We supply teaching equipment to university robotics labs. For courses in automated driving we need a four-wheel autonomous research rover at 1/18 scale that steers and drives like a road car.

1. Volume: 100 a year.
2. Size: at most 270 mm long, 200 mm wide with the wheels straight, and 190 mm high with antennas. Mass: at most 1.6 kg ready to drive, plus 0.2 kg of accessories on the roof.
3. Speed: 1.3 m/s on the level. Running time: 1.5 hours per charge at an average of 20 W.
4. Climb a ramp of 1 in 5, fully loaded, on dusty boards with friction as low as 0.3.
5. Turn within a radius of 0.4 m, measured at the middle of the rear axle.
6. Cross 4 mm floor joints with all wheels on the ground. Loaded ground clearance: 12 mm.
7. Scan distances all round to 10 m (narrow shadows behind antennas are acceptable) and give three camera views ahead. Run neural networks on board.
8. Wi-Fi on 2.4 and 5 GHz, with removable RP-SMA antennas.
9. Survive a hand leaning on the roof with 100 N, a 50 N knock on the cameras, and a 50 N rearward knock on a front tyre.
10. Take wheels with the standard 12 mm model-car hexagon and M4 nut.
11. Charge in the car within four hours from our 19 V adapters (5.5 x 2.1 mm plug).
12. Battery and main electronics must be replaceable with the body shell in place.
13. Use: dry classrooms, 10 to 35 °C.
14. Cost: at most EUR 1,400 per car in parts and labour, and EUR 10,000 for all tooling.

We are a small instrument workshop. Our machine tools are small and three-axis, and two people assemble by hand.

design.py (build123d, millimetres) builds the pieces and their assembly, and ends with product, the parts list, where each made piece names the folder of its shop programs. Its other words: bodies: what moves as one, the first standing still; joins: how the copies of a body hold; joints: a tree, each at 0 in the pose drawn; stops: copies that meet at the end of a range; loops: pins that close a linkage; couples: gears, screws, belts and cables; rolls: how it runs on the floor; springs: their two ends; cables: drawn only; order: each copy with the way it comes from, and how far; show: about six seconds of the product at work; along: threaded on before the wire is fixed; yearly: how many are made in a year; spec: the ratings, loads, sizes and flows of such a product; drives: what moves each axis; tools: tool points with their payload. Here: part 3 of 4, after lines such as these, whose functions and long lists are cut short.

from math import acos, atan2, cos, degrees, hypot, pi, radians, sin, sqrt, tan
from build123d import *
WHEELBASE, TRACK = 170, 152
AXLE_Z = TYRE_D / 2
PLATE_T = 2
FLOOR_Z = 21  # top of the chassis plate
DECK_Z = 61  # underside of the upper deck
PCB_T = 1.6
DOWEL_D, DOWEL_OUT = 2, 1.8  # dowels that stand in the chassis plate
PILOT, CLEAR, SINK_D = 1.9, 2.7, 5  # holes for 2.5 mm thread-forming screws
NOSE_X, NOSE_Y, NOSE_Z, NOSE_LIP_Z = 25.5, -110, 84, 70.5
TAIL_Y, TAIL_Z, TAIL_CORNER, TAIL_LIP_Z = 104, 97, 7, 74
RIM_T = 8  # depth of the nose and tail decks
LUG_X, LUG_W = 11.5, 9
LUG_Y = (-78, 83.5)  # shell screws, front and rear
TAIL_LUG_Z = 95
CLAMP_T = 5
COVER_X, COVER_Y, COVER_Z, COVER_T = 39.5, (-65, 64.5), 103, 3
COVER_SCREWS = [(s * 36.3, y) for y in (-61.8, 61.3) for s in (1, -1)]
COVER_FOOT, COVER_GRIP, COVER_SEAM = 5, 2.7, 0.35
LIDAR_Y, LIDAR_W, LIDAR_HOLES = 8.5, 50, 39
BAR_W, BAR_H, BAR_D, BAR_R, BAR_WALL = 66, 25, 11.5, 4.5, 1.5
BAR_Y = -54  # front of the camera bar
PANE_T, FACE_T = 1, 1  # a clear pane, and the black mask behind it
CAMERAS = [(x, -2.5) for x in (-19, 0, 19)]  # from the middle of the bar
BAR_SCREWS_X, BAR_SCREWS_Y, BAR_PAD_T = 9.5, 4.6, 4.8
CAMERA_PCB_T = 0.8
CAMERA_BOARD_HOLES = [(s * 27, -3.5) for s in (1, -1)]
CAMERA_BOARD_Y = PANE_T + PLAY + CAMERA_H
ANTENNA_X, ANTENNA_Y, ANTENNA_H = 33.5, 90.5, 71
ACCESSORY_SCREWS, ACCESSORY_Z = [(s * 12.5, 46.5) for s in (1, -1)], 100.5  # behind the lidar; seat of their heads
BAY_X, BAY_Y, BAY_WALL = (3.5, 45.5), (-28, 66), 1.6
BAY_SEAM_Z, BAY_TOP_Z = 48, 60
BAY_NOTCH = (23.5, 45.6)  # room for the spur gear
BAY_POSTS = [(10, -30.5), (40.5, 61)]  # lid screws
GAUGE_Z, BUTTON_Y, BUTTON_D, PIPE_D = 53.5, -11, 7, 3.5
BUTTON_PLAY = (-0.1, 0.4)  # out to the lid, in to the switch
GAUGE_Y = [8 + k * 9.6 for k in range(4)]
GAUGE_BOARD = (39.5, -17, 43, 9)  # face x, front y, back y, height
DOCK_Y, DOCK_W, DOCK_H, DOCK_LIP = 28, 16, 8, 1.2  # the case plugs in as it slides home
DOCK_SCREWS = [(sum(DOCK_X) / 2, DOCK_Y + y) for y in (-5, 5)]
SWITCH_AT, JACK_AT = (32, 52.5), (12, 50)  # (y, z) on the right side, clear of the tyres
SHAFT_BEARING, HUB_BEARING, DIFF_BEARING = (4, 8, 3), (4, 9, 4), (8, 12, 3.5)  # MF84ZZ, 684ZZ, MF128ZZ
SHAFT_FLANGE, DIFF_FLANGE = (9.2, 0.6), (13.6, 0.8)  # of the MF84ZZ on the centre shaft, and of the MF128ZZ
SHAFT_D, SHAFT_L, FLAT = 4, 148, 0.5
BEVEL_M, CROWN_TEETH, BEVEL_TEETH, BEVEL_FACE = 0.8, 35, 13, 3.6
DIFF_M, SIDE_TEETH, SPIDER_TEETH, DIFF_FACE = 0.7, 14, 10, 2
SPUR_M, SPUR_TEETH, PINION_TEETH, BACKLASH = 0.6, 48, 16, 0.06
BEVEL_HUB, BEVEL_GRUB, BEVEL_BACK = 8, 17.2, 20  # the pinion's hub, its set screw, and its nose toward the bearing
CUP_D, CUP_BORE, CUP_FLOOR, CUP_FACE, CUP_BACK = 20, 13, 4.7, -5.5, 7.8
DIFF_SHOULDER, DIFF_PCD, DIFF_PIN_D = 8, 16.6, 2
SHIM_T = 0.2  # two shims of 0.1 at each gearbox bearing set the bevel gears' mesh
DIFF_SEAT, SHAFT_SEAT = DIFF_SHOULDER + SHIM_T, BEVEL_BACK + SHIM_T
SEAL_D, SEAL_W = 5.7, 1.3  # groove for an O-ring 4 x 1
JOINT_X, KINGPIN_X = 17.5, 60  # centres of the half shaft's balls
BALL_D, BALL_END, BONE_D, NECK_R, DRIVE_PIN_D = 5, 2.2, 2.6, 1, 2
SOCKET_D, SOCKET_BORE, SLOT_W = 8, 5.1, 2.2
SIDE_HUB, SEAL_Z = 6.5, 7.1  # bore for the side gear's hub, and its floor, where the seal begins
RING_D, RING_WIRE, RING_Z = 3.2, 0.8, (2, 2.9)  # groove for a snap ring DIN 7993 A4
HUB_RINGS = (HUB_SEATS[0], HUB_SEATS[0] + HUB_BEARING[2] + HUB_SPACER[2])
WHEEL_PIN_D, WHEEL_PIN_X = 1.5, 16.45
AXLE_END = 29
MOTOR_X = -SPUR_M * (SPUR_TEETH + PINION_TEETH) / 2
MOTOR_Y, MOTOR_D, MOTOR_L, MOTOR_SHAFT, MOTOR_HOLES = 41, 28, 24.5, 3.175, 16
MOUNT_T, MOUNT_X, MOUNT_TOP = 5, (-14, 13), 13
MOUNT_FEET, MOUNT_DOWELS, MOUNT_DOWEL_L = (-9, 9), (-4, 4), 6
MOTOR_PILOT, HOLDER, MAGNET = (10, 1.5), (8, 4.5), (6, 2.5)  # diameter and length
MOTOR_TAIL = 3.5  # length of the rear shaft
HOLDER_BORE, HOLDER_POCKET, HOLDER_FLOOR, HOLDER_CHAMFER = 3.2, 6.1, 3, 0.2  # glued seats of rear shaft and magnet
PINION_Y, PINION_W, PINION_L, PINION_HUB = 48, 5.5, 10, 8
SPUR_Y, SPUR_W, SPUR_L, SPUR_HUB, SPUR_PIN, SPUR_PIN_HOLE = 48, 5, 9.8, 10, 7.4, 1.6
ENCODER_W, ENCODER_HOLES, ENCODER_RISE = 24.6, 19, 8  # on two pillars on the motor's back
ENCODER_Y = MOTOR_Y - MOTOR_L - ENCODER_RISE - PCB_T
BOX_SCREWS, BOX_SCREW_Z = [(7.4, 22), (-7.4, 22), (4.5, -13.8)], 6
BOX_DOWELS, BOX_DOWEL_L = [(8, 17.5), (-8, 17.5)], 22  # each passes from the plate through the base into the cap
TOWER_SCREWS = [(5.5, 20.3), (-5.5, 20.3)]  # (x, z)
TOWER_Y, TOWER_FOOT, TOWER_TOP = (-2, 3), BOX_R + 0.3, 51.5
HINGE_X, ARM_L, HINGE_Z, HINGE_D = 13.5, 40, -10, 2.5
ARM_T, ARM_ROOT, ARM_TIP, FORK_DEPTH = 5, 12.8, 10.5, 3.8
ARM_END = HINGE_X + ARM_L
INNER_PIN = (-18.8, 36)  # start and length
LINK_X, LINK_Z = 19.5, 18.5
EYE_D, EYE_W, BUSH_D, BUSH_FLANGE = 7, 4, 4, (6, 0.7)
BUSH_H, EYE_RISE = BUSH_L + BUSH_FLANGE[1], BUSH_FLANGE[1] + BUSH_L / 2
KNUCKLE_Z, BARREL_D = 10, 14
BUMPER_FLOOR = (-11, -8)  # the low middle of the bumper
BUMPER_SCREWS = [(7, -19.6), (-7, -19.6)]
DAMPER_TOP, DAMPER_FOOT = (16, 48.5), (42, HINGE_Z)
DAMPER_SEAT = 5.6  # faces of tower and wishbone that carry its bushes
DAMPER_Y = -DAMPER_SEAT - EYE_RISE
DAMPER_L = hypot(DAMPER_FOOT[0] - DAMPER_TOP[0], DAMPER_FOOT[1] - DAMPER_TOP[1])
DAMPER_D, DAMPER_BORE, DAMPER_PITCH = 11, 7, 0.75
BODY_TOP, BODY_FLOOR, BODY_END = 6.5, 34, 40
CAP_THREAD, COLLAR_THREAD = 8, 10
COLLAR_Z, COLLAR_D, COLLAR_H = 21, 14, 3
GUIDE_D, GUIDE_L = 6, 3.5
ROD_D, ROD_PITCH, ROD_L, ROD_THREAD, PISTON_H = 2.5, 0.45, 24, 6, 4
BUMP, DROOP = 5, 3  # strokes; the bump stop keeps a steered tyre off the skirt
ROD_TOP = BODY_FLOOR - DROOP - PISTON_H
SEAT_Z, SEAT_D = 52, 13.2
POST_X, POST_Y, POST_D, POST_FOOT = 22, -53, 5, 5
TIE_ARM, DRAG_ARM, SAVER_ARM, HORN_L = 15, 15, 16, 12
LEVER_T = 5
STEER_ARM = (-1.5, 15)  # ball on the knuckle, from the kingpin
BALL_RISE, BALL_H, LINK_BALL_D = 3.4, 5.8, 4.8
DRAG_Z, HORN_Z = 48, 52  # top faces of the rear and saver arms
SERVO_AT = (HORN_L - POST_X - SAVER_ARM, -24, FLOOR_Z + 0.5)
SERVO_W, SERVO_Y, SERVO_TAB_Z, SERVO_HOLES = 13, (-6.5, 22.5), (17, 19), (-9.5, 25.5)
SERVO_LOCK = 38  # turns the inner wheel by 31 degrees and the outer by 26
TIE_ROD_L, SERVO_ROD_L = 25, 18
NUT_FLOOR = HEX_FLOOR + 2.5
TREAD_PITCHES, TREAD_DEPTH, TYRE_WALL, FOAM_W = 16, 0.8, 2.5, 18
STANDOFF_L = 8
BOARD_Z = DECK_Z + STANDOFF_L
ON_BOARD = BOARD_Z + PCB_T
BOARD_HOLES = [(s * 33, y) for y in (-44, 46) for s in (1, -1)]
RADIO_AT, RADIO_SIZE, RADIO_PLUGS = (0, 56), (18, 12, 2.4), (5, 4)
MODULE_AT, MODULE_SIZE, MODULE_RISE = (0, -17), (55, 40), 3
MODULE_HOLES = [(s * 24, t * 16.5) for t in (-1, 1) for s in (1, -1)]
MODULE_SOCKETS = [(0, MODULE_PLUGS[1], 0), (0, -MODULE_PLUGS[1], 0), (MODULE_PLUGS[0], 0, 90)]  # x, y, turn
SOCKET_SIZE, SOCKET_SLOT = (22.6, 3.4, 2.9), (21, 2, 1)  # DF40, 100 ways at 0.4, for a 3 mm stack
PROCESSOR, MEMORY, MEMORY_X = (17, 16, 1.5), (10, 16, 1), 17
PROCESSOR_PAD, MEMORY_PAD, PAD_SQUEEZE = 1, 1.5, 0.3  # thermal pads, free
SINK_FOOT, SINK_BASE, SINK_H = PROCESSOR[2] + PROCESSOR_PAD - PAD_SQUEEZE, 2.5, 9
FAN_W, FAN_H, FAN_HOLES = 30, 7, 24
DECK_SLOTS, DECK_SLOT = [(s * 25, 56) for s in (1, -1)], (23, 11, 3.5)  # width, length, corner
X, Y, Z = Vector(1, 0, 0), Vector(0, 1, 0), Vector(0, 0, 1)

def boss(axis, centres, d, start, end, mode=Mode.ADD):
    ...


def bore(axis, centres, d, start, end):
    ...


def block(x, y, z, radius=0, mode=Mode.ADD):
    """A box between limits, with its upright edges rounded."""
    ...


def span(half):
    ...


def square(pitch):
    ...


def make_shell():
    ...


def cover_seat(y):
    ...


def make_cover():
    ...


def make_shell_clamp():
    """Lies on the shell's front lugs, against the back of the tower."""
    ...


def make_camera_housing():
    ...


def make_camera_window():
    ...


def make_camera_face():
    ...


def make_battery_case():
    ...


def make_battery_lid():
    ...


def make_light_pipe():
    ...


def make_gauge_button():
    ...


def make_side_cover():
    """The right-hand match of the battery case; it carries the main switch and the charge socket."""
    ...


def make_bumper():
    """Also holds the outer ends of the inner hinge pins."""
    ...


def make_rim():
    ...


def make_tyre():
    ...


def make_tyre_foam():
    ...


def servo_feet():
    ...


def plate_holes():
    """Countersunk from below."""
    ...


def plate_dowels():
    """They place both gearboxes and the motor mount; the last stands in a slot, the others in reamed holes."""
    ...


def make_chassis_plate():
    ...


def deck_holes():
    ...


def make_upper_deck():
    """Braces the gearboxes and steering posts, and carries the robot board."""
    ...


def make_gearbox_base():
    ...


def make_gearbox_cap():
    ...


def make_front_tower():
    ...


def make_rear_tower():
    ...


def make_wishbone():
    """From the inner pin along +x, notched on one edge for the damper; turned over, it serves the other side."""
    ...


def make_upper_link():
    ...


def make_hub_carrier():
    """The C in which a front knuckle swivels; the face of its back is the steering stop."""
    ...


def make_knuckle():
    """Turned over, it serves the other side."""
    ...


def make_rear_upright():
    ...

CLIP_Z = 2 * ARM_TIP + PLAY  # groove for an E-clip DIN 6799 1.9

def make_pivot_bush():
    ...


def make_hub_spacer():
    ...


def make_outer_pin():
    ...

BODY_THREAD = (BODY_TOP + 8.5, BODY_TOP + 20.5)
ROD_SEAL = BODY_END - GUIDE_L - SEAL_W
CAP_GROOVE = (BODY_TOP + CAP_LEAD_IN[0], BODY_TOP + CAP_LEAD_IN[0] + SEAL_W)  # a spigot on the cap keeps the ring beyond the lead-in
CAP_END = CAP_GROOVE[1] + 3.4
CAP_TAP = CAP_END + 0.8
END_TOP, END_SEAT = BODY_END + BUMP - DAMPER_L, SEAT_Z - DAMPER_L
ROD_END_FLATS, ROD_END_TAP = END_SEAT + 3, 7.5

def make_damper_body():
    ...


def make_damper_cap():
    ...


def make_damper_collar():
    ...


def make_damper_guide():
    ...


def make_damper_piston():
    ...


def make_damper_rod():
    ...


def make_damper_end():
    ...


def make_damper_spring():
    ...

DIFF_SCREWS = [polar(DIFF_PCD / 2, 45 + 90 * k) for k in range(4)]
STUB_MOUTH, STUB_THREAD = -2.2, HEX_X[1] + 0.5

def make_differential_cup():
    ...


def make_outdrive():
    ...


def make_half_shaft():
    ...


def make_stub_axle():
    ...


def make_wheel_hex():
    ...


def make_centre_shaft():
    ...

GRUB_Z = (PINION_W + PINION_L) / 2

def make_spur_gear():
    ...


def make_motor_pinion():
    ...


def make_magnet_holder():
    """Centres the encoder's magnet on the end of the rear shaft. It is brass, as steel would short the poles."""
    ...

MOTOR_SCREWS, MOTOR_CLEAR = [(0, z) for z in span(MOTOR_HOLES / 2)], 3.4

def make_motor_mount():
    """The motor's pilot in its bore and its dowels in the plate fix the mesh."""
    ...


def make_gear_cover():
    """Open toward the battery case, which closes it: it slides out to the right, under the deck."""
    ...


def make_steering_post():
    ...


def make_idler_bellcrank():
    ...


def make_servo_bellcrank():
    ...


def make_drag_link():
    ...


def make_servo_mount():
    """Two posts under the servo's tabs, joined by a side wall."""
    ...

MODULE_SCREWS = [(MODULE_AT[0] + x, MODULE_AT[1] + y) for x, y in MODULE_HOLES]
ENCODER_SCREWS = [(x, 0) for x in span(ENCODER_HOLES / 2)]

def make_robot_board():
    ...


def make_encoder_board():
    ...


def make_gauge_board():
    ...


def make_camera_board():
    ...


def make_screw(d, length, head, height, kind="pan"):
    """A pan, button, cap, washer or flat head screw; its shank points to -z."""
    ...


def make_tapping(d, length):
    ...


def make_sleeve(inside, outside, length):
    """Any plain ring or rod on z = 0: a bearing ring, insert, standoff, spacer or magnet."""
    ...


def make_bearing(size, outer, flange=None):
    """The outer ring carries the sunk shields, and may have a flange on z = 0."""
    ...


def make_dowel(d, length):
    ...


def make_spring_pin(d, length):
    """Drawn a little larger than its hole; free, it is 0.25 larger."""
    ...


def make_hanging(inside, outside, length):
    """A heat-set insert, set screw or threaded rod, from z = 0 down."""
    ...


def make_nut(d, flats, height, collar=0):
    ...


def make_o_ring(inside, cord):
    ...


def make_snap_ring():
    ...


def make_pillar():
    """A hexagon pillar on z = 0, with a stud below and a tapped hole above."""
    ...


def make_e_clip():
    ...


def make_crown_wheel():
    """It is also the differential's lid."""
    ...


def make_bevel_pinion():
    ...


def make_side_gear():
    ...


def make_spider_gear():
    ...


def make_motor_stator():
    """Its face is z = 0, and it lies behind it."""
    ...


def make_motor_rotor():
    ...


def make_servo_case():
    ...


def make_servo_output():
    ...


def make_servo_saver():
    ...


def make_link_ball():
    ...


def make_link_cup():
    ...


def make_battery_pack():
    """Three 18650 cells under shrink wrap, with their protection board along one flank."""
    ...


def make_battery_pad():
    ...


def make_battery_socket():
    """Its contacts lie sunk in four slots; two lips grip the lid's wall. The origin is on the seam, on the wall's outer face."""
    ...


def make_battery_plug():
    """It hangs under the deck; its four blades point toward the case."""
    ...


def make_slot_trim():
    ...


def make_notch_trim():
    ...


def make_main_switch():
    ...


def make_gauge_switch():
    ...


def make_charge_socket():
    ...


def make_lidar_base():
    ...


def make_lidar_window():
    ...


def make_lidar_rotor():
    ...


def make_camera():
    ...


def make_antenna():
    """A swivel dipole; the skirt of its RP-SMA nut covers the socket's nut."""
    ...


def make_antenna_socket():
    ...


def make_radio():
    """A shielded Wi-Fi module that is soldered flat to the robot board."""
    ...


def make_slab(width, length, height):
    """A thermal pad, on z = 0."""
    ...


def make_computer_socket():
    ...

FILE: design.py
def make_computer():
    """A compute module on three board-to-board plugs; z = 0 is the robot board's face."""
    with BuildPart() as module:
        block(span(MODULE_SIZE[0] / 2), span(MODULE_SIZE[1] / 2), (MODULE_RISE, MODULE_RISE + PCB_T), 3)
        for x, y, turn in MODULE_SOCKETS:
            with Locations(Location((x, y, MODULE_RISE), (0, 0, turn))):
                Box(*SOCKET_SLOT, align=(Align.CENTER, Align.CENTER, Align.MAX))
        for x, (width, length, height) in ((0, PROCESSOR), (-MEMORY_X, MEMORY), (MEMORY_X, MEMORY)):
            block((x - width / 2, x + width / 2), span(length / 2), (MODULE_RISE + PCB_T, MODULE_RISE + PCB_T + height))
        bore(Z, MODULE_HOLES, CLEAR, 0, 2 * MODULE_RISE)
    return module.part


def make_heat_sink():
    width, length = MODULE_SIZE
    with BuildPart() as sink:
        block(span(width / 2), span(length / 2), (0, SINK_BASE), 3)
        with Locations((0, 0, SINK_BASE)):
            with GridLocations(4, 0, 11, 1):
                Box(1.2, length, SINK_H - SINK_BASE, align=(Align.CENTER, Align.CENTER, Align.MIN))
        boss(Z, square(FAN_HOLES), 5, 0, SINK_H)
        bore(Z, square(FAN_HOLES), 2.5, 2, SINK_H)
        boss(Z, MODULE_HOLES, 5.5, -SINK_FOOT, SINK_BASE + 2)
        bore(Z, MODULE_HOLES, 2.5, -SINK_FOOT, SINK_BASE + 2)
    return sink.part


def make_fan():
    with BuildPart() as fan:
        block(span(FAN_W / 2), span(FAN_W / 2), (0, FAN_H), 2.5)
        bore(Z, [(0, 0)], FAN_W - 2, 0, FAN_H)
        bore(Z, square(FAN_HOLES), CLEAR, 0, FAN_H)
        boss(Z, [(0, 0)], 14, 0, FAN_H - 0.5)
        with Locations((0, 0, FAN_H / 2)):
            with PolarLocations(10.3, 7):
                Box(8, 6, 0.6, rotation=(40, 0, 0))
    return fan.part


# ================================================================ places
ENDS = {"front": -1, "rear": 1}
CORNERS = {f"{end} {side}": (s, e) for end, e in ENDS.items() for side, s in (("left", 1), ("right", -1))}
ALL = list(CORNERS.values())
FRONT, REAR = ALL[:2], ALL[2:]


def place(origin, z_dir=Z, x_dir=None):
    z_dir = Vector(z_dir)
    return Location(Plane(origin, x_dir or (Z if abs(z_dir.X) > 0.5 else X), z_dir))


def at(corner, x, y=0, z=0):
    """A point of one corner: x outward, y toward the middle of the car, z above the axle."""
    s, e = corner
    return Vector(s * x, e * (WHEELBASE / 2 - y), AXLE_Z + z)


def axle(end):
    return Pos(at((1, end), 0)) * Rot(0, 0, 90 + 90 * end)


def outward(corner, x):
    """On the axle line, z outward and x up."""
    return place(at(corner, x), X * corner[0])


def lying(corner, x, y=0, z=0):
    """x outward and y toward the middle of the car: turned over at the front right and rear left."""
    return place(at(corner, x, y, z), Z * (-corner[0] * corner[1]), X * corner[0])


def standing(corner, x):
    return place(at(corner, x), Z, X * corner[0])


def along_damper(corner, z):
    top, foot = at(corner, DAMPER_TOP[0], DAMPER_Y, DAMPER_TOP[1]), at(corner, DAMPER_FOOT[0], DAMPER_Y, DAMPER_FOOT[1])
    return place(top, foot - top, Y) * Pos(0, 0, z)


def crown_side(end, z=0):
    """About the differential's axis, z toward the crown wheel and x toward the pinion."""
    return axle(end) * place(-X * z, -X, Y)


def link_ends(a, b, rod=0):
    """The two ball cups of a link between two ball centres, and a threaded rod of that length midway."""
    return place(a, Z, b - a), place(b, Z, a - b), place((a + b) / 2 - (b - a).normalized() * rod / 2, a - b, Z)


HINGE_BUSHES = [
    *[place(at(c, x, TOWER_Y[1], LINK_Z), Y * -c[1]) for c in ALL for x in (LINK_X, ARM_END)],
    *[place(at(c, x, -DAMPER_SEAT, z), Y * c[1]) for c in ALL for x, z in (DAMPER_TOP, DAMPER_FOOT)],
    *[place(at(c, KINGPIN_X, 0, s * KNUCKLE_Z), Z * s) for c in FRONT for s in (1, -1)],
    *[Pos(s * POST_X, POST_Y + DRAG_ARM, DRAG_Z) for s in (1, -1)],
]
TIE_Z = LEVER_T / 2 + BALL_RISE
TIE_BALLS = [(Vector(c[0] * POST_X, POST_Y - TIE_ARM, AXLE_Z + TIE_Z), at(c, KINGPIN_X + STEER_ARM[0], STEER_ARM[1], TIE_Z)) for c in FRONT]
SERVO_BALLS = (Vector(SERVO_AT[0] - HORN_L, SERVO_AT[1], HORN_Z + BALL_RISE), Vector(-POST_X - SAVER_ARM, POST_Y, HORN_Z + BALL_RISE))
LINKS = [*TIE_BALLS, SERVO_BALLS]
MOTOR = place((MOTOR_X, MOTOR_Y, AXLE_Z), Y, X)
ROTOR = MOTOR * Rot(0, 0, 180 / PINION_TEETH - 90)
SPUR = place((0, SPUR_Y, AXLE_Z), Y, Z)
PINION = ROTOR * Pos(0, 0, PINION_Y - MOTOR_Y)
LIDAR = Pos(0, LIDAR_Y, COVER_Z)
BAR = Pos(0, BAR_Y, COVER_Z + BAR_H / 2)
CAMERA_FRONT = BAR * place(Y * CAMERA_BOARD_Y, -Y, X)
ENCODER = place((MOTOR_X, ENCODER_Y, AXLE_Z), Y, -X)
MODULE = Pos(*MODULE_AT, ON_BOARD)
CHIPS = MODULE * Pos(0, 0, MODULE_RISE + PCB_T)
SINK = CHIPS * Pos(0, 0, SINK_FOOT)
SOCKETS = [Pos(s * ANTENNA_X, ANTENNA_Y, TAIL_Z) for s in (1, -1)]
PLATE_Z = FLOOR_Z - PLATE_T
SHELL_SCREWS = [Vector(s * LUG_X, y, z) for y, z in zip(LUG_Y, (NOSE_Z + CLAMP_T, TAIL_LUG_Z)) for s in (1, -1)]

if __name__ == "__main__":
    wishbone, upper_link, bush, outer_pin = make_wishbone(), make_upper_link(), make_pivot_bush(), make_outer_pin()
    gearbox_base, gearbox_cap, bumper = make_gearbox_base(), make_gearbox_cap(), make_bumper()
    crown, cup, side_gear, spider, bevel_pinion = make_crown_wheel(), make_differential_cup(), make_side_gear(), make_spider_gear(), make_bevel_pinion()
    outdrive, half_shaft, stub_axle, wheel_hex = make_outdrive(), make_half_shaft(), make_stub_axle(), make_wheel_hex()
    carrier, knuckle, upright, post = make_hub_carrier(), make_knuckle(), make_rear_upright(), make_steering_post()
    rim, tyre, foam = make_rim(), make_tyre(), make_tyre_foam()
    damper_body, damper_cap, collar, guide = make_damper_body(), make_damper_cap(), make_damper_collar(), make_damper_guide()
    damper_rod, piston, damper_end, spring = make_damper_rod(), make_damper_piston(), make_damper_end(), make_damper_spring()
    link_ball, link_cup, light_pipe, camera = make_link_ball(), make_link_cup(), make_light_pipe(), make_camera()
    small_inner, small_outer = make_bearing(HUB_BEARING, False), make_bearing(HUB_BEARING, True)
    large_inner, large_outer = make_bearing(DIFF_BEARING, False), make_bearing(DIFF_BEARING, True, DIFF_FLANGE)
    shaft_inner, shaft_outer = make_bearing(SHAFT_BEARING, False), make_bearing(SHAFT_BEARING, True, SHAFT_FLANGE)
    tap_8, tap_10, tap_12, tap_2x8, tap_2x10 = make_tapping(2.5, 8), make_tapping(2.5, 10), make_tapping(2.5, 12), make_tapping(2, 8), make_tapping(2, 10)
    flat_8, flat_6, pan_6 = make_screw(2.5, 8, 4.9, 0, "flat"), make_screw(2.5, 6, 4.9, 0, "flat"), make_screw(2.5, 6, 5, 2.1)
    button_8, pivot_screw = make_screw(3, 8, 5.7, 1.65, "button"), make_screw(2.5, 10, BUSH_FLANGE[0], 2, "washer")

    assembly = Compound(children=[
        # chassis
        Pos(0, 0, PLATE_Z) * make_chassis_plate(),  # Chassis plate-1
        Pos(0, 0, DECK_Z) * make_upper_deck(),  # Upper deck-1
        *[axle(e) * gearbox_base for e in ENDS.values()],  # Gearbox base
        *[axle(e) * gearbox_cap for e in ENDS.values()],  # Gearbox cap
        *[Pos(x, y, FLOOR_Z - DOWEL_OUT) * make_dowel(DOWEL_D, BOX_DOWEL_L) for x, y in plate_dowels()[:4]],  # Gearbox dowel
        axle(-1) * make_front_tower(),  # Front tower-1
        axle(1) * make_rear_tower(),  # Rear tower-1
        *[axle(e) * bumper for e in ENDS.values()],  # Bumper
        *[place((x, y, PLATE_Z), -Z) * flat_8 for x, y in plate_holes()["plastic"]],  # Plate screw
        *[place((x, y, PLATE_Z), -Z) * flat_8 for x, y in plate_holes()["metal"]],  # Mount screw
        *[axle(e) * Pos(x, y, BOX_SCREW_Z) * tap_12 for e in ENDS.values() for x, y in BOX_SCREWS],  # Gearbox screw
        *[axle(e) * place((x, TOWER_Y[0], z), -Y) * tap_10 for e in ENDS.values() for x, z in TOWER_SCREWS],  # Tower screw
        *[axle(e) * place((x, y, BUMPER_FLOOR[0] - 3), -Z) * flat_6 for e in ENDS.values() for x, y in BUMPER_SCREWS],  # Bumper screw
        *[Pos(x, y, DECK_Z + PLATE_T) * tap_8 for x, y in deck_holes()[:4]],  # Deck screw
        *[Pos(x, y, DECK_Z + PLATE_T) * make_screw(2.5, 8, 5, 2.1) for x, y in deck_holes()[4:]],  # Post screw
        # motor and centre shaft
        place((MOTOR_X, MOTOR_Y + MOUNT_T, AXLE_Z), -Y, X) * make_motor_mount(),  # Motor mount-1

        *[Pos(x, y, FLOOR_Z - DOWEL_OUT) * make_dowel(DOWEL_D, MOUNT_DOWEL_L) for x, y in plate_dowels()[4:]],  # Mount dowel
        MOTOR * make_motor_stator(),  # Motor stator-1
        ROTOR * make_motor_rotor(),  # Motor rotor-1
        *[MOTOR * Pos(x, y, MOUNT_T) * button_8 for x, y in MOTOR_SCREWS],  # Motor screw
        PINION * make_motor_pinion(),  # Motor pinion-1
        PINION * place((MOTOR_SHAFT / 2 - 0.3 + 3, 0, GRUB_Z), X) * make_hanging(0, 2.5, 3),  # Pinion set screw-1
        ROTOR * place((0, 0, HOLDER_FLOOR - MOTOR_L - MOTOR_TAIL), -Z) * make_magnet_holder(),  # Magnet holder-1
        ROTOR * Pos(0, 0, -MOTOR_L - MOTOR_TAIL - MAGNET[1]) * make_dowel(*MAGNET),  # Encoder magnet-1
        *[MOTOR * place((x, y, -MOTOR_L), -Z) * make_pillar() for x, y in ENCODER_SCREWS],  # Encoder pillar
        ENCODER * make_encoder_board(),  # Encoder board-1
        *[ENCODER * place((x, y, 0), -Z) * make_screw(2, 5, 4, 1.6) for x, y in ENCODER_SCREWS],  # Encoder screw
        Pos() * make_gear_cover(),  # Gear cover-1
        Pos(0, 0, AXLE_Z) * make_centre_shaft(),  # Centre shaft-1
        SPUR * make_spur_gear(),  # Spur gear-1
        Pos(0, SPUR_Y + SPUR_PIN, AXLE_Z - SPUR_HUB / 2) * make_spring_pin(WHEEL_PIN_D, SPUR_HUB),  # Spur pin-1
        *[axle(e) * place((0, 0, 0), Y, X) * bevel_pinion for e in ENDS.values()],  # Bevel pinion
        *[axle(e) * Pos(0, BEVEL_GRUB, SHAFT_D / 2 - FLAT + 3) * make_hanging(0, 2.5, 3) for e in ENDS.values()],  # Bevel set screw
        *[axle(e) * place(Y * BEVEL_BACK, Y) * make_sleeve(SHAFT_D + 0.05, 6, SHIM_T) for e in ENDS.values()],  # Pinion shim
        *[axle(e) * place(Y * SHAFT_SEAT, Y) * shaft_inner for e in ENDS.values()],  # Shaft bearing inner
        *[axle(e) * place(Y * SHAFT_SEAT, Y) * shaft_outer for e in ENDS.values()],  # Shaft bearing outer
        # differentials
        *[crown_side(e) * crown for e in ENDS.values()],  # Crown wheel
        *[axle(e) * place((0, 0, 0), X) * cup for e in ENDS.values()],  # Differential cup
        *[crown_side(e, CUP_BACK) * Pos(x, y) * make_screw(2, 6, 4.4, 0, "flat") for e in ENDS.values() for x, y in DIFF_SCREWS],  # Crown screw
        *[axle(e) * Pos(0, 0, 1 - CUP_D / 2) * make_dowel(DIFF_PIN_D, CUP_D - 2) for e in ENDS.values()],  # Cross pin
        *[axle(e) * place((0, 0, 0), Z * s) * Rot(0, 0, 180 / SPIDER_TEETH) * spider for e in ENDS.values() for s in (1, -1)],  # Spider gear
        *[outward(c, 0) * side_gear for c in ALL],  # Side gear
        *[outward(c, 0) * outdrive for c in ALL],  # Outdrive
        *[outward(c, sum(RING_Z) / 2) * make_snap_ring() for c in ALL],  # Outdrive ring
        *[outward(c, SEAL_Z + SEAL_W / 2) * make_o_ring(4, 1) for c in ALL],  # Outdrive seal
        *[outward(c, DIFF_SEAT) * large_inner for c in ALL],  # Differential bearing inner
        *[outward(c, DIFF_SEAT) * large_outer for c in ALL],  # Differential bearing outer
        *[outward(c, DIFF_SHOULDER) * make_sleeve(DIFF_BEARING[0] + 0.05, 10, SHIM_T) for c in ALL],  # Differential shim
        # half shafts, hubs and wheels
        *[outward(c, JOINT_X) * half_shaft for c in ALL],  # Half shaft
        *[place(at(c, x, 0, -SOCKET_D / 2)) * make_dowel(DRIVE_PIN_D, SOCKET_D) for c in ALL for x in (JOINT_X, KINGPIN_X)],  # Drive pin
        *[outward(c, KINGPIN_X) * stub_axle for c in ALL],  # Stub axle
        *[outward(c, KINGPIN_X + x) * small_inner for c in ALL for x in HUB_RINGS],  # Hub bearing inner
        *[outward(c, KINGPIN_X + x) * small_outer for c in ALL for x in HUB_RINGS],  # Hub bearing outer
        *[outward(c, KINGPIN_X + HUB_RINGS[0] + HUB_BEARING[2]) * make_hub_spacer() for c in ALL],  # Hub spacer
        *[place(at(c, KINGPIN_X + WHEEL_PIN_X, 0, -5)) * make_dowel(WHEEL_PIN_D, 10) for c in ALL],  # Wheel pin
        *[outward(c, KINGPIN_X) * wheel_hex for c in ALL],  # Wheel hex
        *[outward(c, TRACK / 2) * rim for c in ALL],  # Rim
        *[place(at(c, TRACK / 2), X) * tyre for c in ALL],  # Tyre
        *[outward(c, TRACK / 2 - FOAM_W / 2) * foam for c in ALL],  # Tyre foam
        *[outward(c, TRACK / 2 + NUT_FLOOR) * make_nut(4, 7, 3.2, 1.8) for c in ALL],  # Wheel nut
        # suspension
        *[lying(c, HINGE_X, 0, HINGE_Z) * wishbone for c in ALL],  # Wishbone
        *[place(at(c, HINGE_X, INNER_PIN[0], HINGE_Z), Y * -c[1]) * make_dowel(HINGE_D, INNER_PIN[1]) for c in ALL],  # Inner pin
        *[place(at(c, ARM_END, ARM_TIP, HINGE_Z), Y * c[1]) * outer_pin for c in ALL],  # Outer pin
        *[place(at(c, ARM_END, ARM_TIP - CLIP_Z - 0.05, HINGE_Z), Y * c[1], Z) * make_e_clip() for c in ALL],  # Pin clip
        *[place(at(c, LINK_X, TOWER_Y[1] + EYE_RISE, LINK_Z), Y, X * c[0]) * upper_link for c in ALL],  # Upper link
        *[standing(c, KINGPIN_X) * carrier for c in FRONT],  # Hub carrier
        *[lying(c, KINGPIN_X) * knuckle for c in FRONT],  # Knuckle
        *[standing(c, KINGPIN_X) * upright for c in REAR],  # Rear upright
        *[p * bush for p in HINGE_BUSHES],  # Pivot bush
        *[p * Pos(0, 0, BUSH_H) * pivot_screw for p in HINGE_BUSHES],  # Pivot screw
        *[along_damper(c, 0) * damper_body for c in ALL],  # Damper body
        *[along_damper(c, 0) * damper_cap for c in ALL],  # Damper cap
        *[along_damper(c, sum(CAP_GROOVE) / 2) * make_o_ring(7, 1) for c in ALL],  # Cap seal
        *[along_damper(c, COLLAR_Z) * collar for c in ALL],  # Damper collar
        *[along_damper(c, ROD_SEAL + SEAL_W / 2) * make_o_ring(ROD_D, 1) for c in ALL],  # Rod seal
        *[along_damper(c, BODY_END - GUIDE_L) * guide for c in ALL],  # Damper guide
        *[along_damper(c, ROD_TOP) * damper_rod for c in ALL],  # Damper rod
        *[along_damper(c, ROD_TOP) * piston for c in ALL],  # Damper piston
        *[along_damper(c, DAMPER_L) * damper_end for c in ALL],  # Damper end
        *[along_damper(c, COLLAR_Z + COLLAR_H) * spring for c in ALL],  # Damper spring
        # steering
        *[Pos(s * POST_X, POST_Y, FLOOR_Z) * post for s in (1, -1)],  # Steering post
        Pos(POST_X, POST_Y, FLOOR_Z) * make_idler_bellcrank(),  # Idler bellcrank-1
        Pos(-POST_X, POST_Y, FLOOR_Z) * make_servo_bellcrank(),  # Servo bellcrank-1
        Pos(-POST_X, POST_Y + DRAG_ARM, DRAG_Z + EYE_RISE) * make_drag_link(),  # Drag link-1
        *[Pos(p) * link_ball for ends in LINKS for p in ends],  # Link ball
        *[p * link_cup for ends in LINKS for p in link_ends(*ends)[:2]],  # Link cup
        *[Pos(p + Z * (BALL_H - BALL_RISE)) * tap_2x10 for ends in LINKS for p in ends],  # Ball screw
        *[p * place(X * 11, X, Y) * make_nut(2, 4, 1.6) for ends in LINKS for p in link_ends(*ends)[:2]],  # Link nut
        *[link_ends(*ends, TIE_ROD_L)[2] * make_hanging(0, 2, TIE_ROD_L) for ends in TIE_BALLS],  # Tie rod
        link_ends(*SERVO_BALLS, SERVO_ROD_L)[2] * make_hanging(0, 2, SERVO_ROD_L),  # Servo rod-1
        Pos() * make_servo_mount(),  # Servo mount-1
        Pos(SERVO_AT) * make_servo_case(),  # Servo case-1
        Pos(SERVO_AT) * make_servo_output(),  # Servo output-1
        Pos(SERVO_AT) * make_servo_saver(),  # Servo saver-1
        Pos(SERVO_AT) * Pos(0, 0, 31.5) * pan_6,  # Saver screw-1
        *[Pos(x, y, SERVO_AT[2] + SERVO_TAB_Z[1]) * tap_2x8 for x, y in servo_feet()],  # Servo screw
        # battery case and right side
        Pos() * make_battery_case(),  # Battery case-1
        Pos() * make_battery_lid(),  # Battery lid-1
        *[Pos(x, y, BAY_SEAM_Z + 4) * tap_10 for x, y in BAY_POSTS],  # Lid screw
        Pos(sum(BAY_X) / 2, BAY_Y[0] + BAY_WALL, FLOOR_Z + BAY_WALL) * make_battery_pack(),  # Battery pack-1
        Pos(BAY_X[0] + 3.5, BAY_NOTCH[1] - BAY_WALL, FLOOR_Z + 4) * make_battery_pad(),  # Battery pad-1
        Pos(BAY_X[0], DOCK_Y, BAY_SEAM_Z) * make_battery_socket(),  # Battery socket-1
        Pos() * make_battery_plug(),  # Battery plug-1
        *[Pos(x, y, DECK_Z + PLATE_T) * pan_6 for x, y in DOCK_SCREWS],  # Plug screw
        place((GAUGE_BOARD[0] - PCB_T, 0, GAUGE_Z), X, Y) * make_gauge_board(),  # Gauge board-1
        place((GAUGE_BOARD[0], BUTTON_Y, GAUGE_Z), X, Y) * make_gauge_switch(),  # Gauge switch-1
        *[place((BAY_X[1], y, GAUGE_Z), X) * light_pipe for y in GAUGE_Y],  # Light pipe
        place((BAY_X[1], BUTTON_Y, GAUGE_Z), X) * make_gauge_button(),  # Gauge button-1
        Pos() * make_side_cover(),  # Side cover-1
        place((-BAY_X[1], *SWITCH_AT), -X, Y) * make_main_switch(),  # Main switch-1
        place((-BAY_X[1], *JACK_AT), -X) * make_charge_socket(),  # Charge socket-1
        place((2 - BAY_X[1], *JACK_AT), X) * make_nut(8, 13, 4),  # Socket nut-1
        # electronics
        *[Pos(x, y, DECK_Z) * make_sleeve(3, 4.2, STANDOFF_L) for x, y in BOARD_HOLES],  # Standoff
        *[Pos(x, y, DECK_Z) * make_slot_trim() for x, y in DECK_SLOTS],  # Slot trim
        Pos(0, 0, DECK_Z) * make_notch_trim(),  # Notch trim-1
        Pos(0, 0, BOARD_Z) * make_robot_board(),  # Robot board-1
        *[Pos(x, y, ON_BOARD) * button_8 for x, y in BOARD_HOLES],  # Board screw
        Pos(*RADIO_AT, ON_BOARD) * make_radio(),  # Radio-1
        *[MODULE * Pos(x, y) * Rot(0, 0, turn) * make_computer_socket() for x, y, turn in MODULE_SOCKETS],  # Computer socket
        MODULE * make_computer(),  # Computer-1
        CHIPS * Pos(0, 0, PROCESSOR[2]) * make_slab(*PROCESSOR[:2], PROCESSOR_PAD),  # Processor pad-1
        *[CHIPS * Pos(x, 0, MEMORY[2]) * make_slab(*MEMORY[:2], MEMORY_PAD) for x in span(MEMORY_X)],  # Memory pad
        *[MODULE * Pos(x, y) * make_sleeve(CLEAR, 5, MODULE_RISE) for x, y in MODULE_HOLES],  # Computer spacer
        SINK * make_heat_sink(),  # Heat sink-1
        *[place((x, y, BOARD_Z), -Z) * make_screw(2.5, 10, 5, 2.1) for x, y in MODULE_SCREWS],  # Computer screw
        SINK * Pos(0, 0, SINK_H) * make_fan(),  # Fan-1
        *[SINK * Pos(x, y, SINK_H + FAN_H) * make_screw(2.5, 12, 4.7, 1.4, "button") for x, y in square(FAN_HOLES)],  # Fan screw
        # shell, cover and sensors
        Pos() * make_shell(),  # Shell-1
        Pos(0, LUG_Y[0], NOSE_Z) * make_shell_clamp(),  # Shell clamp-1
        *[Pos(p.X, p.Y, z) * make_hanging(3, 4, 4) for p, z in zip(SHELL_SCREWS, 2 * [NOSE_Z - RIM_T] + 2 * [TAIL_Z - RIM_T])],  # Tower insert
        *[Pos(p) * make_screw(3, 16, 5.7, 1.65, "button") for p in SHELL_SCREWS[:2]],  # Nose screw
        *[Pos(p) * make_screw(3, 10, 5.7, 1.65, "button") for p in SHELL_SCREWS[2:]],  # Tail screw
        *[p * make_antenna_socket() for p in SOCKETS],  # Antenna socket
        *[p * make_nut(6.35, 8, 1.8) for p in SOCKETS],  # Antenna nut
        *[p * Rot(0, 0, 45) * make_antenna() for p in SOCKETS],  # Antenna
        Pos() * make_cover(),  # Cover-1
        *[Pos(x, y, cover_seat(y)) * make_hanging(2, 3, 3) for x, y in COVER_SCREWS],  # Shell insert
        *[Pos(x, y, cover_seat(y) + COVER_GRIP) * make_screw(2, 6, 3.8, 2, "cap") for x, y in COVER_SCREWS],  # Cover screw
        LIDAR * make_lidar_base(),  # Lidar base-1
        LIDAR * make_lidar_window(),  # Lidar window-1
        LIDAR * make_lidar_rotor(),  # Lidar rotor-1
        *[LIDAR * place((x, y, -COVER_T), -Z) * pan_6 for x, y in square(LIDAR_HOLES)],  # Lidar screw
        BAR * make_camera_housing(),  # Camera housing-1
        BAR * place(Y * (PANE_T + FACE_T), -Y, X) * make_camera_face(),  # Camera face-1
        BAR * place(Y * PANE_T, -Y, X) * make_camera_window(),  # Camera window-1
        CAMERA_FRONT * Pos(0, 0, -CAMERA_PCB_T) * make_camera_board(),  # Camera board-1
        *[CAMERA_FRONT * Pos(x, y) * camera for x, y in CAMERAS],  # Camera
        *[CAMERA_FRONT * Pos(x, y, -CAMERA_PCB_T) * make_hanging(2, 3, 3) for x, y in CAMERA_BOARD_HOLES],  # Camera board insert
        *[CAMERA_FRONT * Pos(x, y) * make_screw(2, 4, 4, 1.6) for x, y in CAMERA_BOARD_HOLES],  # Camera board screw
        *[place((s * BAR_SCREWS_X, BAR_Y + BAR_SCREWS_Y, COVER_Z - BAR_PAD_T), -Z) * tap_10 for s in (1, -1)],  # Camera bar screw
        *[Pos(x, y, ACCESSORY_Z) * tap_2x8 for x, y in ACCESSORY_SCREWS],  # Accessory screw
    ])

# ================================================================ product
def n(piece, *numbers):
    """The names of some copies of a piece."""
    return [f"{piece}-{k}" for k in numbers]


def first(piece, count):
    return n(piece, *range(1, count + 1))


def pair(piece, k):
    """The two copies of a piece that belong to corner or axle k."""
    return n(piece, 2 * k - 1, 2 * k)


def pivot(*numbers):
    return [*n("Pivot bush", *numbers), *n("Pivot screw", *numbers)]


def made(material, finish, **more):
    return {"material": material, "finish": finish, **more}


def thread(male, d, pitch, start, end):
    ends = [(0, 0, p) if isinstance(p, (int, float)) else p for p in (start, end)]
    return {"male": male, "d": d, "pitch": pitch, "from": ends[0], "to": ends[1]}


def unit(name, material, finish, grams, *threads):
    return {"bought": name, "material": material, "finish": finish, "grams": grams, **({"threads": list(threads)} if threads else {})}


def standard(name, finish="zinc steel"):
    return {"bought": name, "finish": finish}


BLACK, GLOSS, WHITE, ANODISED, OXIDE = "#19191b plastic", "#08080a plastic", "#f1f1f1 paint", "#1d1d20 anodised", "blackened steel"
ALUMINIUM, SHEET, STEEL, ACETAL, NYLON = "aluminium 6061-T6", "aluminium 5052-H32", "alloy steel 42CrMo4", "acetal (POM)", "PA12"  # the steel is bought quenched and tempered to 30 HRC
STAINLESS, BRASS = "stainless steel 303", "brass C360"
MOTOR_NAME = "brushless motor 28 x 25 with pilot and rear shaft, 12 V 15 W, 330 rpm/V, 40 mN m"
SERVO_NAME = "metal-geared servo 29 x 13 x 30, 6 V, 0.35 N m"
LIDAR_NAME = "360 degree time-of-flight lidar with its own brushless motor, 12 m, 5 V 1.5 W"
BEARINGS = {"Hub": ("ball bearing 684ZZ 4 x 9 x 4", 0.5), "Shaft": ("flanged ball bearing MF84ZZ 4 x 8 x 3", 0.35), "Differential": ("flanged ball bearing MF128ZZ 8 x 12 x 3.5", 0.6)}
PAD_NAME = "self-adhesive thermal pad {} x {} x {}, 6 W/m K"

MADE = {
    **{name: made(NYLON, WHITE) for name in ("Shell", "Cover")},
    **{name: made(NYLON, BLACK) for name in (
        "Shell clamp", "Camera housing", "Battery case", "Battery lid", "Side cover", "Gearbox base", "Gearbox cap", "Front tower", "Rear tower", "Gear cover",
        "Wishbone", "Upper link", "Hub carrier", "Knuckle", "Rear upright", "Idler bellcrank", "Servo bellcrank", "Drag link", "Servo mount")},
    **{name: made("FR4", "green plastic") for name in ("Robot board", "Encoder board", "Gauge board")},
    "Camera board": made("FR4", BLACK),
    "Camera face": made("acrylic", GLOSS),
    "Camera window": made("acrylic", "clear"),
    "Light pipe": made("acrylic", "#8fd4ff plastic"),
    "Gauge button": made(ACETAL, BLACK),
    "Chassis plate": made(SHEET, ANODISED),
    "Upper deck": made(SHEET, ANODISED),
    "Bumper": made(ALUMINIUM, "aluminium"),
    "Motor mount": made(ALUMINIUM, "aluminium"),
    "Steering post": made(ALUMINIUM, "aluminium"),
    "Differential cup": made(ALUMINIUM, "aluminium"),
    "Wheel hex": made(ALUMINIUM, "aluminium"),
    "Centre shaft": made(STAINLESS, "stainless steel"),
    "Spur gear": made(ACETAL, "white plastic"),
    "Motor pinion": made(BRASS, "brass"),
    "Magnet holder": made(BRASS, "brass"),
    "Outdrive": made(STEEL, OXIDE),
    "Half shaft": made(STEEL, "zinc steel"),
    "Stub axle": made(STEEL, "zinc steel", threads=[thread(True, 4, 0.7, STUB_THREAD, AXLE_END)]),
    "Outer pin": made(STAINLESS, "stainless steel"),
    "Pivot bush": made(STAINLESS, "stainless steel"),
    "Hub spacer": made(STAINLESS, "stainless steel"),
    "Damper body": made(ALUMINIUM, ANODISED, threads=[thread(True, COLLAR_THREAD, DAMPER_PITCH, *BODY_THREAD), thread(False, CAP_THREAD, DAMPER_PITCH, CAP_GROOVE[1], CAP_TAP)]),
    "Damper cap": made(ALUMINIUM, ANODISED, threads=[thread(True, CAP_THREAD, DAMPER_PITCH, CAP_GROOVE[1], CAP_END)]),
    "Damper collar": made(ALUMINIUM, ANODISED, threads=[thread(False, COLLAR_THREAD, DAMPER_PITCH, 0, COLLAR_H)]),
    "Damper end": made(ALUMINIUM, ANODISED, threads=[thread(False, ROD_D, ROD_PITCH, END_TOP, END_TOP + ROD_END_TAP)]),
    "Damper rod": made("stainless steel 304", "stainless steel", threads=[thread(True, ROD_D, ROD_PITCH, 0, PISTON_H), thread(True, ROD_D, ROD_PITCH, ROD_L - ROD_THREAD, ROD_L)]),
    "Damper piston": made(BRASS, "brass", threads=[thread(False, ROD_D, ROD_PITCH, 0, PISTON_H)]),
    "Damper guide": made(BRASS, "brass"),
    "Damper spring": made("spring steel", OXIDE),
    "Rim": made("ABS", GLOSS),
    "Tyre": made("rubber NR", "#2b2b2c rubber"),
    "Tyre foam": made("foam", "grey foam"),
}
BOUGHT = {
    "Motor stator": unit(MOTOR_NAME, "steel", ANODISED, 52, *[thread(False, 3, 0.5, (x, y, 0), (x, y, -4)) for x, y in MOTOR_SCREWS], *[thread(False, 2, 0.4, (x, y, -MOTOR_L), (x, y, 4 - MOTOR_L)) for x, y in ENCODER_SCREWS]),
    "Motor rotor": unit(MOTOR_NAME, "steel", "steel", 20),
    "Encoder pillar": unit("hexagon pillar M2 x 8, male and female", "brass", "brass", 0.8, thread(True, 2, 0.4, 0, -3), thread(False, 2, 0.4, ENCODER_RISE, ENCODER_RISE - 4.5)),
    "Servo case": unit(SERVO_NAME, "PA6-GF30", BLACK, 20),
    "Servo output": unit(SERVO_NAME, "brass", "brass", 2, thread(False, 2.5, 0.45, 30, 24.5)),
    "Servo saver": unit("sprung servo saver, 25-tooth spline", "PA6", BLACK, 2.5),
    "Crown wheel": unit("model-car differential crown wheel, module 0.8, 35 teeth", "sintered steel", "steel", 12.5),
    "Bevel pinion": unit("bevel pinion with hub, module 0.8, 13 teeth", "sintered steel", "steel", 2.8, thread(False, 2.5, 0.45, (0, -BEVEL_HUB / 2, BEVEL_GRUB), (0, FLAT - SHAFT_D / 2, BEVEL_GRUB))),
    "Side gear": unit("bevel gear with hub, module 0.7, 14 teeth", "sintered steel", "steel", 1),
    "Spider gear": unit("bevel gear, module 0.7, 10 teeth", "sintered steel", "steel", 0.4),
    **{f"{name} bearing {ring}": unit(size, "bearing steel", "steel", grams) for name, (size, grams) in BEARINGS.items() for ring in ("inner", "outer")},
    "Differential shim": unit("shim rings 8 x 10 x 0.1, pack of two", "stainless steel", "steel", 0.04),
    "Pinion shim": unit("shim rings 4 x 6 x 0.1, pack of two", "stainless steel", "steel", 0.02),
    "Outdrive ring": {**unit("round wire snap ring DIN 7993 A4", "spring steel", OXIDE, 0.05), "flexible": True},
    "Gearbox dowel": unit("hardened dowel pin DIN 6325 2 x 22", "bearing steel", "steel", 0.54),
    "Cross pin": unit("hardened dowel pin ISO 8734 2 x 18", "bearing steel", "steel", 0.44),
    "Drive pin": unit("hardened dowel pin ISO 8734 2 x 8", "bearing steel", "steel", 0.2),
    "Inner pin": unit("hardened model-car hinge pin 2.5 x 36", "bearing steel", "steel", 1.4),
    "Spur pin": unit("slotted spring pin ISO 8752 1.5 x 10", "spring steel", OXIDE, 0.09),
    "Battery pad": unit("self-adhesive foam pad 16 x 20 x 2", "foam", "black foam", 0.1),
    "Slot trim": unit("self-adhesive edge trim for 2 mm sheet, 62 long", "rubber EPDM", "black rubber", 0.3),
    "Notch trim": unit("self-adhesive edge trim for 2 mm sheet, 51 long", "rubber EPDM", "black rubber", 0.25),
    "Link ball": unit("ball link M2, 4.8 ball", "brass", "chrome", 0.45),
    "Link cup": unit("ball link M2, 4.8 ball", "PA6", BLACK, 0.15, thread(False, 2, 0.4, (11, 0, 0), (4.2, 0, 0))),
    "Battery pack": unit("lithium-ion pack 3S1P 18650, 10.8 V 3 Ah, with protection board and thermistor", "lithium-ion cells", "blue plastic", 155),
    "Battery socket": unit("blind-mate battery socket, 4 ways at 3, 7 A", "PA6-GF30", BLACK, 1.8),
    "Battery plug": unit("blind-mate battery plug, 4 floating blades at 3, 7 A", "PA6-GF30", BLACK, 2.8, *[thread(False, 2.5, 0.45, (x, y, DECK_Z), (x, y, DECK_Z - 5)) for x, y in DOCK_SCREWS]),
    "Gauge switch": unit("tactile switch PTS636, 6 x 3.5 x 2.5", "PA6", BLACK, 0.1),
    "Main switch": unit("rocker switch KCD11, 6 A", "PA6", BLACK, 2),
    "Computer": unit("compute module 55 x 40 with neural accelerator and three CSI ports, 5 V 8 W", "FR4", "green plastic", 16),
    "Computer socket": unit("board-to-board receptacle DF40HC(3.0)-100DS-0.4V", "PPS-GF40", BLACK, 0.3),
    "Processor pad": unit(PAD_NAME.format(*PROCESSOR[:2], PROCESSOR_PAD), "silicone", "grey rubber", 0.8),
    "Memory pad": unit(PAD_NAME.format(*MEMORY[:2], MEMORY_PAD), "silicone", "grey rubber", 0.7),
    "Heat sink": unit("heat sink 55 x 40 x 9 for the compute module", "aluminium", ANODISED, 25, *[thread(False, 2.5, 0.45, (x, y, -SINK_FOOT), (x, y, SINK_BASE + 2)) for x, y in MODULE_HOLES], *[thread(False, 2.5, 0.45, (x, y, SINK_H), (x, y, 2)) for x, y in square(FAN_HOLES)]),
    "Fan": unit("fan 30 x 7, 5 V 0.6 W", "PBT-GF30", BLACK, 7),
    "Computer spacer": unit("spacer 2.7 x 5 x 3", "PA6", "white plastic", 0.05),
    "Lidar base": unit(LIDAR_NAME, "PC-ABS", "#222224 plastic", 62, *[thread(False, 2.5, 0.45, (x, y, 0), (x, y, 5)) for x, y in square(LIDAR_HOLES)]),
    "Lidar window": unit(LIDAR_NAME, "PC", GLOSS, 18),
    "Lidar rotor": unit(LIDAR_NAME, "PC-ABS", BLACK, 30),
    "Camera": unit("MIPI CSI camera module 8.5 x 8.5, its clock and regulators on a 22-way ribbon 150 long, 3.3 V 0.3 W", "glass", "#10141c plastic", 1),
    "Radio": unit("solder-down Wi-Fi module 2.4 / 5 GHz, USB, two U.FL sockets, 5 V 1.5 W", "FR4", "steel", 1.5),
    "Antenna": unit("swivel dipole antenna 2.4 / 5 GHz, RP-SMA", "PC-ABS", BLACK, 8, thread(False, 6.35, 0.706, 2.1, 7.5)),
    "Antenna socket": unit("RP-SMA bulkhead socket, 1/4-36", "brass", "gold", 3, thread(True, 6.35, 0.706, -2.5, 7)),
    "Antenna nut": unit("thin nut 1/4-36", "brass", "gold", 0.4, thread(False, 6.35, 0.706, 0, 1.8)),
    "Plate screw": unit("countersunk thread-forming screw for plastics 2.5 x 8", "steel", OXIDE, 0.3, thread(True, 2.5, -1.1, -1.2, -8)),
    "Pivot screw": unit("washer-head thread-forming screw for plastics 2.5 x 10, head 6", "steel", "zinc steel", 0.5, thread(True, 2.5, -1.1, 0, -10)),
    "Mount screw": unit("countersunk screw DIN 965 M2.5 x 8", "steel", OXIDE, 0.35, thread(True, 2.5, 0.45, -1.2, -8)),
    "Bumper screw": unit("countersunk screw DIN 965 M2.5 x 6", "steel", OXIDE, 0.3, thread(True, 2.5, 0.45, -1.2, -6)),
    "Outdrive seal": standard("ORING 4x1", "black rubber"), "Cap seal": standard("ORING 7x1", "black rubber"), "Rod seal": standard("ORING 2.5x1", "black rubber"),
    "Charge socket": standard("JACK 5.5x2.1", BLACK), "Tower insert": standard("INSERT M3x4", "brass"), "Shell insert": standard("INSERT M2x3", "brass"), "Camera board insert": standard("INSERT M2x3", "brass"),
    "Nose screw": standard("ISO7380 M3x16", OXIDE), "Tail screw": standard("ISO7380 M3x10", OXIDE), "Cover screw": standard("ISO4762 M2x6", OXIDE), "Gearbox screw": standard("TAPPING 2.5x12", OXIDE),
    **{name: standard(size) for name, size in {
        "Tower screw": "TAPPING 2.5x10", "Deck screw": "TAPPING 2.5x8", "Lid screw": "TAPPING 2.5x10",
        "Camera bar screw": "TAPPING 2.5x10", "Accessory screw": "TAPPING 2x8", "Ball screw": "TAPPING 2x10", "Servo screw": "TAPPING 2x8",
        "Post screw": "ISO7045 M2.5x8", "Saver screw": "ISO7045 M2.5x6", "Lidar screw": "ISO7045 M2.5x6", "Computer screw": "ISO7045 M2.5x10", "Plug screw": "ISO7045 M2.5x6", "Encoder screw": "ISO7045 M2x5", "Camera board screw": "ISO7045 M2x4",
        "Motor screw": "ISO7380 M3x8", "Board screw": "ISO7380 M3x8", "Fan screw": "ISO7380 M2.5x12", "Crown screw": "ISO10642 M2x6", "Pinion set screw": "ISO4026 M2.5x3",
        "Bevel set screw": "ISO4026 M2.5x3", "Wheel pin": "ISO2338 1.5x10", "Mount dowel": f"ISO2338 {DOWEL_D}x{MOUNT_DOWEL_L}", "Pin clip": "DIN6799 1.9",
        "Wheel nut": "ISO10511 M4", "Socket nut": "ISO4035 M8x1", "Link nut": "ISO4032 M2", "Tie rod": f"ROD M2x{TIE_ROD_L}", "Servo rod": f"ROD M2x{SERVO_ROD_L}", "Standoff": "STANDOFF M3x8", "Encoder magnet": "MAGNET 6x2.5"}.items()},  # magnetised across
}
# Screws in metal threads get medium thread-locker; those in nylon lock themselves.


def arm_angle(stroke):
    """Degrees by which a wishbone rises when its damper shortens by stroke."""
    dx, dz, lever_l = DAMPER_TOP[0] - HINGE_X, DAMPER_TOP[1] - HINGE_Z, DAMPER_FOOT[0] - HINGE_X
    reach = hypot(dx, dz)
    return round(degrees(atan2(dz, dx) - acos((reach**2 + lever_l**2 - (DAMPER_L - stroke) ** 2) / (2 * reach * lever_l))), 2)


def joint(name, on, moves, point, axis, kind="hinge", **more):
    return {"name": name, "type": kind, "on": on, "moves": moves, "at": point, "axis": axis, **more}


def couple(follows, drive, ratio, follower, driver):
    return {"follows": follows, "drive": drive, "ratio": ratio, "between": [follower, driver]}


bodies = {"chassis": ["Chassis plate-1"]}
joints, loops, couples, stops, springs, joins = [], [], [], [], [], []

# motor, centre shaft and lidar
bodies["centre shaft"] = ["Centre shaft-1", "Spur gear-1", "Spur pin-1", *[p for piece in ("Bevel pinion", "Bevel set screw", "Pinion shim", "Shaft bearing inner") for p in first(piece, 2)]]
bodies["motor rotor"] = ["Motor rotor-1", "Motor pinion-1", "Pinion set screw-1", "Magnet holder-1", "Encoder magnet-1"]
bodies["lidar rotor"] = ["Lidar rotor-1"]
joints += [joint("drive", "chassis", "centre shaft", (0, 0, AXLE_Z), Y), joint("motor", "chassis", "motor rotor", MOTOR.position, Y), joint("lidar", "chassis", "lidar rotor", LIDAR.position, Z)]
couples += [couple("motor", "drive", -SPUR_TEETH / PINION_TEETH, "Motor pinion-1", "Spur gear-1")]
joins += [["Spur pin-1", "Centre shaft-1", "press"], ["Magnet holder-1", "Motor rotor-1", "glue"], ["Encoder magnet-1", "Magnet holder-1", "glue"]]
joins += [*[[p, "Motor mount-1", "press"] for p in first("Mount dowel", 2)], *[[p, f"Gearbox base-{k}", "press"] for k in (1, 2) for p in pair("Gearbox dowel", k)]]

# the gauge's button
bodies["gauge button"] = ["Gauge button-1"]
joints += [joint("gauge button", "chassis", "gauge button", (BAY_X[1], BUTTON_Y, GAUGE_Z), -X, "slide", range=BUTTON_PLAY)]
stops += [{"joint": "gauge button", "at": end, "between": ["Gauge button-1", other]} for end, other in zip(BUTTON_PLAY, ("Battery lid-1", "Gauge switch-1"))]  # the switch then gives 0.25 more

# differentials
for k, (end, e) in enumerate(ENDS.items(), 1):
    diff, centre = f"{end} differential", at((1, e), 0)
    bodies[diff] = [f"Crown wheel-{k}", f"Differential cup-{k}", f"Cross pin-{k}", *n("Crown screw", *range(4 * k - 3, 4 * k + 1)), *pair("Differential bearing inner", k), *pair("Differential shim", k), *pair("Outdrive seal", k)]
    joints += [joint(diff, "chassis", diff, centre, X)]
    couples += [couple(diff, "drive", BEVEL_TEETH / CROWN_TEETH, f"Crown wheel-{k}", f"Bevel pinion-{k}")]
    joins += [[f"Cross pin-{k}", f"Differential cup-{k}", "press"]]
    for spider_gear, level, s in zip(pair("Spider gear", k), ("upper", "lower"), (1, -1)):
        name = f"{end} {level} spider"
        bodies[name] = [spider_gear]
        joints += [joint(name, diff, name, centre, Z * s)]
        couples += [couple(name, f"{end} left outdrive", -SIDE_TEETH / SPIDER_TEETH, spider_gear, f"Side gear-{2 * k - 1}")]
    couples += [couple(f"{end} right outdrive", f"{end} upper spider", SPIDER_TEETH / SIDE_TEETH, f"Side gear-{2 * k}", f"Spider gear-{2 * k - 1}")]

# the four corners
for k, (name, c) in enumerate(CORNERS.items(), 1):
    s, e = c
    end, steered = name.split()[0], e < 0
    arm, hub, link, damper, rod, wheel, drive_cup, shaft = (f"{name} {part}" for part in ("wishbone", "hub", "upper link", "damper", "damper rod", "wheel", "outdrive", "half shaft"))
    spindle = f"{name} knuckle" if steered else hub
    bodies[arm] = [f"Wishbone-{k}", f"Outer pin-{k}", f"Pin clip-{k}", *pivot(8 + 2 * k)]
    bodies[hub] = [f"Hub carrier-{k}" if steered else f"Rear upright-{k - 2}", *pivot(2 * k)]
    bodies[link] = [f"Upper link-{k}"]
    bodies[damper] = [f"{p}-{k}" for p in ("Damper body", "Damper cap", "Cap seal", "Damper collar", "Rod seal", "Damper guide", "Damper spring")]  # the collar is screwed along to set the ride height, and the spring holds it
    bodies[rod] = [f"{p}-{k}" for p in ("Damper rod", "Damper piston", "Damper end")]
    bodies[wheel] = [*[f"{p}-{k}" for p in ("Stub axle", "Hub spacer", "Wheel pin", "Wheel hex", "Rim", "Tyre", "Tyre foam", "Wheel nut")], *pair("Hub bearing inner", k)]
    bodies[drive_cup] = [f"Outdrive-{k}", f"Side gear-{k}", f"Outdrive ring-{k}"]
    bodies[shaft] = [f"Half shaft-{k}", *pair("Drive pin", k)]
    top, foot = along_damper(c, 0).position, along_damper(c, DAMPER_L).position
    joints += [
        joint(arm, "chassis", arm, at(c, HINGE_X, 0, HINGE_Z), Y * -s, range=[arm_angle(-DROOP), arm_angle(BUMP)], holds_by="load", lifted=True),  # the road moves it against its spring; it droops when the car is lifted
        joint(hub, arm, hub, at(c, ARM_END, 0, HINGE_Z), Y),
        joint(link, "chassis", link, at(c, LINK_X, TOWER_Y[1] + EYE_RISE, LINK_Z), Y),
        joint(damper, "chassis", damper, top, Y),
        joint(rod, damper, rod, top, (top - foot).normalized(), "slide"),
    ]
    if steered:
        bodies[spindle] = [f"Knuckle-{k}", *pivot(15 + 2 * k, 16 + 2 * k), f"Link ball-{2 * k}", f"Ball screw-{2 * k}"]
        joints += [joint(spindle, hub, spindle, at(c, KINGPIN_X), Z)]
    bodies[spindle] += pair("Hub bearing outer", k)
    joints += [
        joint(wheel, spindle, wheel, at(c, TRACK / 2), X),
        joint(drive_cup, f"{end} differential", drive_cup, at(c, JOINT_X), X),
        joint(shaft, drive_cup, shaft, at(c, JOINT_X), X, "turn-slide", about=Y),  # its ball swivels both ways as the shaft turns
    ]
    loops += [
        {"between": [link, hub], "at": at(c, ARM_END, TOWER_Y[1] + EYE_RISE, LINK_Z), "axis": Y},
        {"between": [rod, arm], "at": foot, "axis": Y},
        {"between": [shaft, wheel], "type": "ball", "at": at(c, KINGPIN_X), "axis": X},  # the ball also slides in its bore, between the floors of the two sockets
    ]
    couples += [couple(wheel, f"{end} differential", 1, f"Stub axle-{k}", f"Drive pin-{2 * k}")]  # as when running straight; in a bend the outdrive's own turn adds to it
    stops += [
        {"joint": arm, "at": arm_angle(BUMP), "between": [f"Damper end-{k}", f"Damper guide-{k}"]},
        {"joint": arm, "at": arm_angle(-DROOP), "between": [f"Damper piston-{k}", f"Damper body-{k}"]},
    ]
    springs += [{"copy": f"Damper spring-{k}", "from": [damper, along_damper(c, COLLAR_Z + COLLAR_H).position], "to": [rod, along_damper(c, SEAT_Z).position]}]
    joins += [
        [f"Tyre-{k}", f"Rim-{k}", "glue"],
        [f"Damper guide-{k}", f"Damper body-{k}", "glue"],  # retaining compound
        [f"Outdrive ring-{k}", f"Outdrive-{k}", "snap"],
        *[[f"Damper rod-{k}", f"{p}-{k}", "glue"] for p in ("Damper end", "Damper piston")],  # screwed, with thread-locker
        *[[pin, f"Half shaft-{k}", "press"] for pin in pair("Drive pin", k)], *[[ring, bodies[spindle][0], "press"] for ring in pair("Hub bearing outer", k)],
    ]

# steering
bodies["servo horn"] = ["Servo output-1", "Servo saver-1", "Saver screw-1", "Link ball-5", "Ball screw-5"]
bodies["left bellcrank"] = ["Idler bellcrank-1", "Link ball-1", "Ball screw-1", *pivot(21)]
bodies["right bellcrank"] = ["Servo bellcrank-1", *n("Link ball", 3, 6), *n("Ball screw", 3, 6), *pivot(22)]
bodies["drag link"] = ["Drag link-1"]
joints += [
    joint("steering", "chassis", "servo horn", SERVO_AT, Z, range=span(SERVO_LOCK)),
    joint("left bellcrank", "chassis", "left bellcrank", (POST_X, POST_Y, AXLE_Z), Z),
    joint("right bellcrank", "chassis", "right bellcrank", (-POST_X, POST_Y, AXLE_Z), Z),
    joint("drag link", "right bellcrank", "drag link", (-POST_X, POST_Y + DRAG_ARM, DRAG_Z + EYE_RISE), Z),
]
loops += [{"between": ["drag link", "left bellcrank"], "at": (POST_X, POST_Y + DRAG_ARM, DRAG_Z + EYE_RISE), "axis": Z}]
STEERING_LINKS = [("left tie rod", "Tie rod-1", "left bellcrank", "front left knuckle"), ("right tie rod", "Tie rod-2", "right bellcrank", "front right knuckle"), ("servo link", "Servo rod-1", "servo horn", "right bellcrank")]
for k, ((name, threaded_rod, start, finish), (a, b)) in enumerate(zip(STEERING_LINKS, LINKS), 1):
    bodies[name] = [threaded_rod, *pair("Link cup", k), *pair("Link nut", k)]  # the cups are screwed along to set toe and centre, and locked by the nuts
    joints += [joint(name, start, name, a, (b - a).normalized(), "ball")]
    loops += [{"between": [name, finish], "type": "ball", "at": b, "axis": Z}]
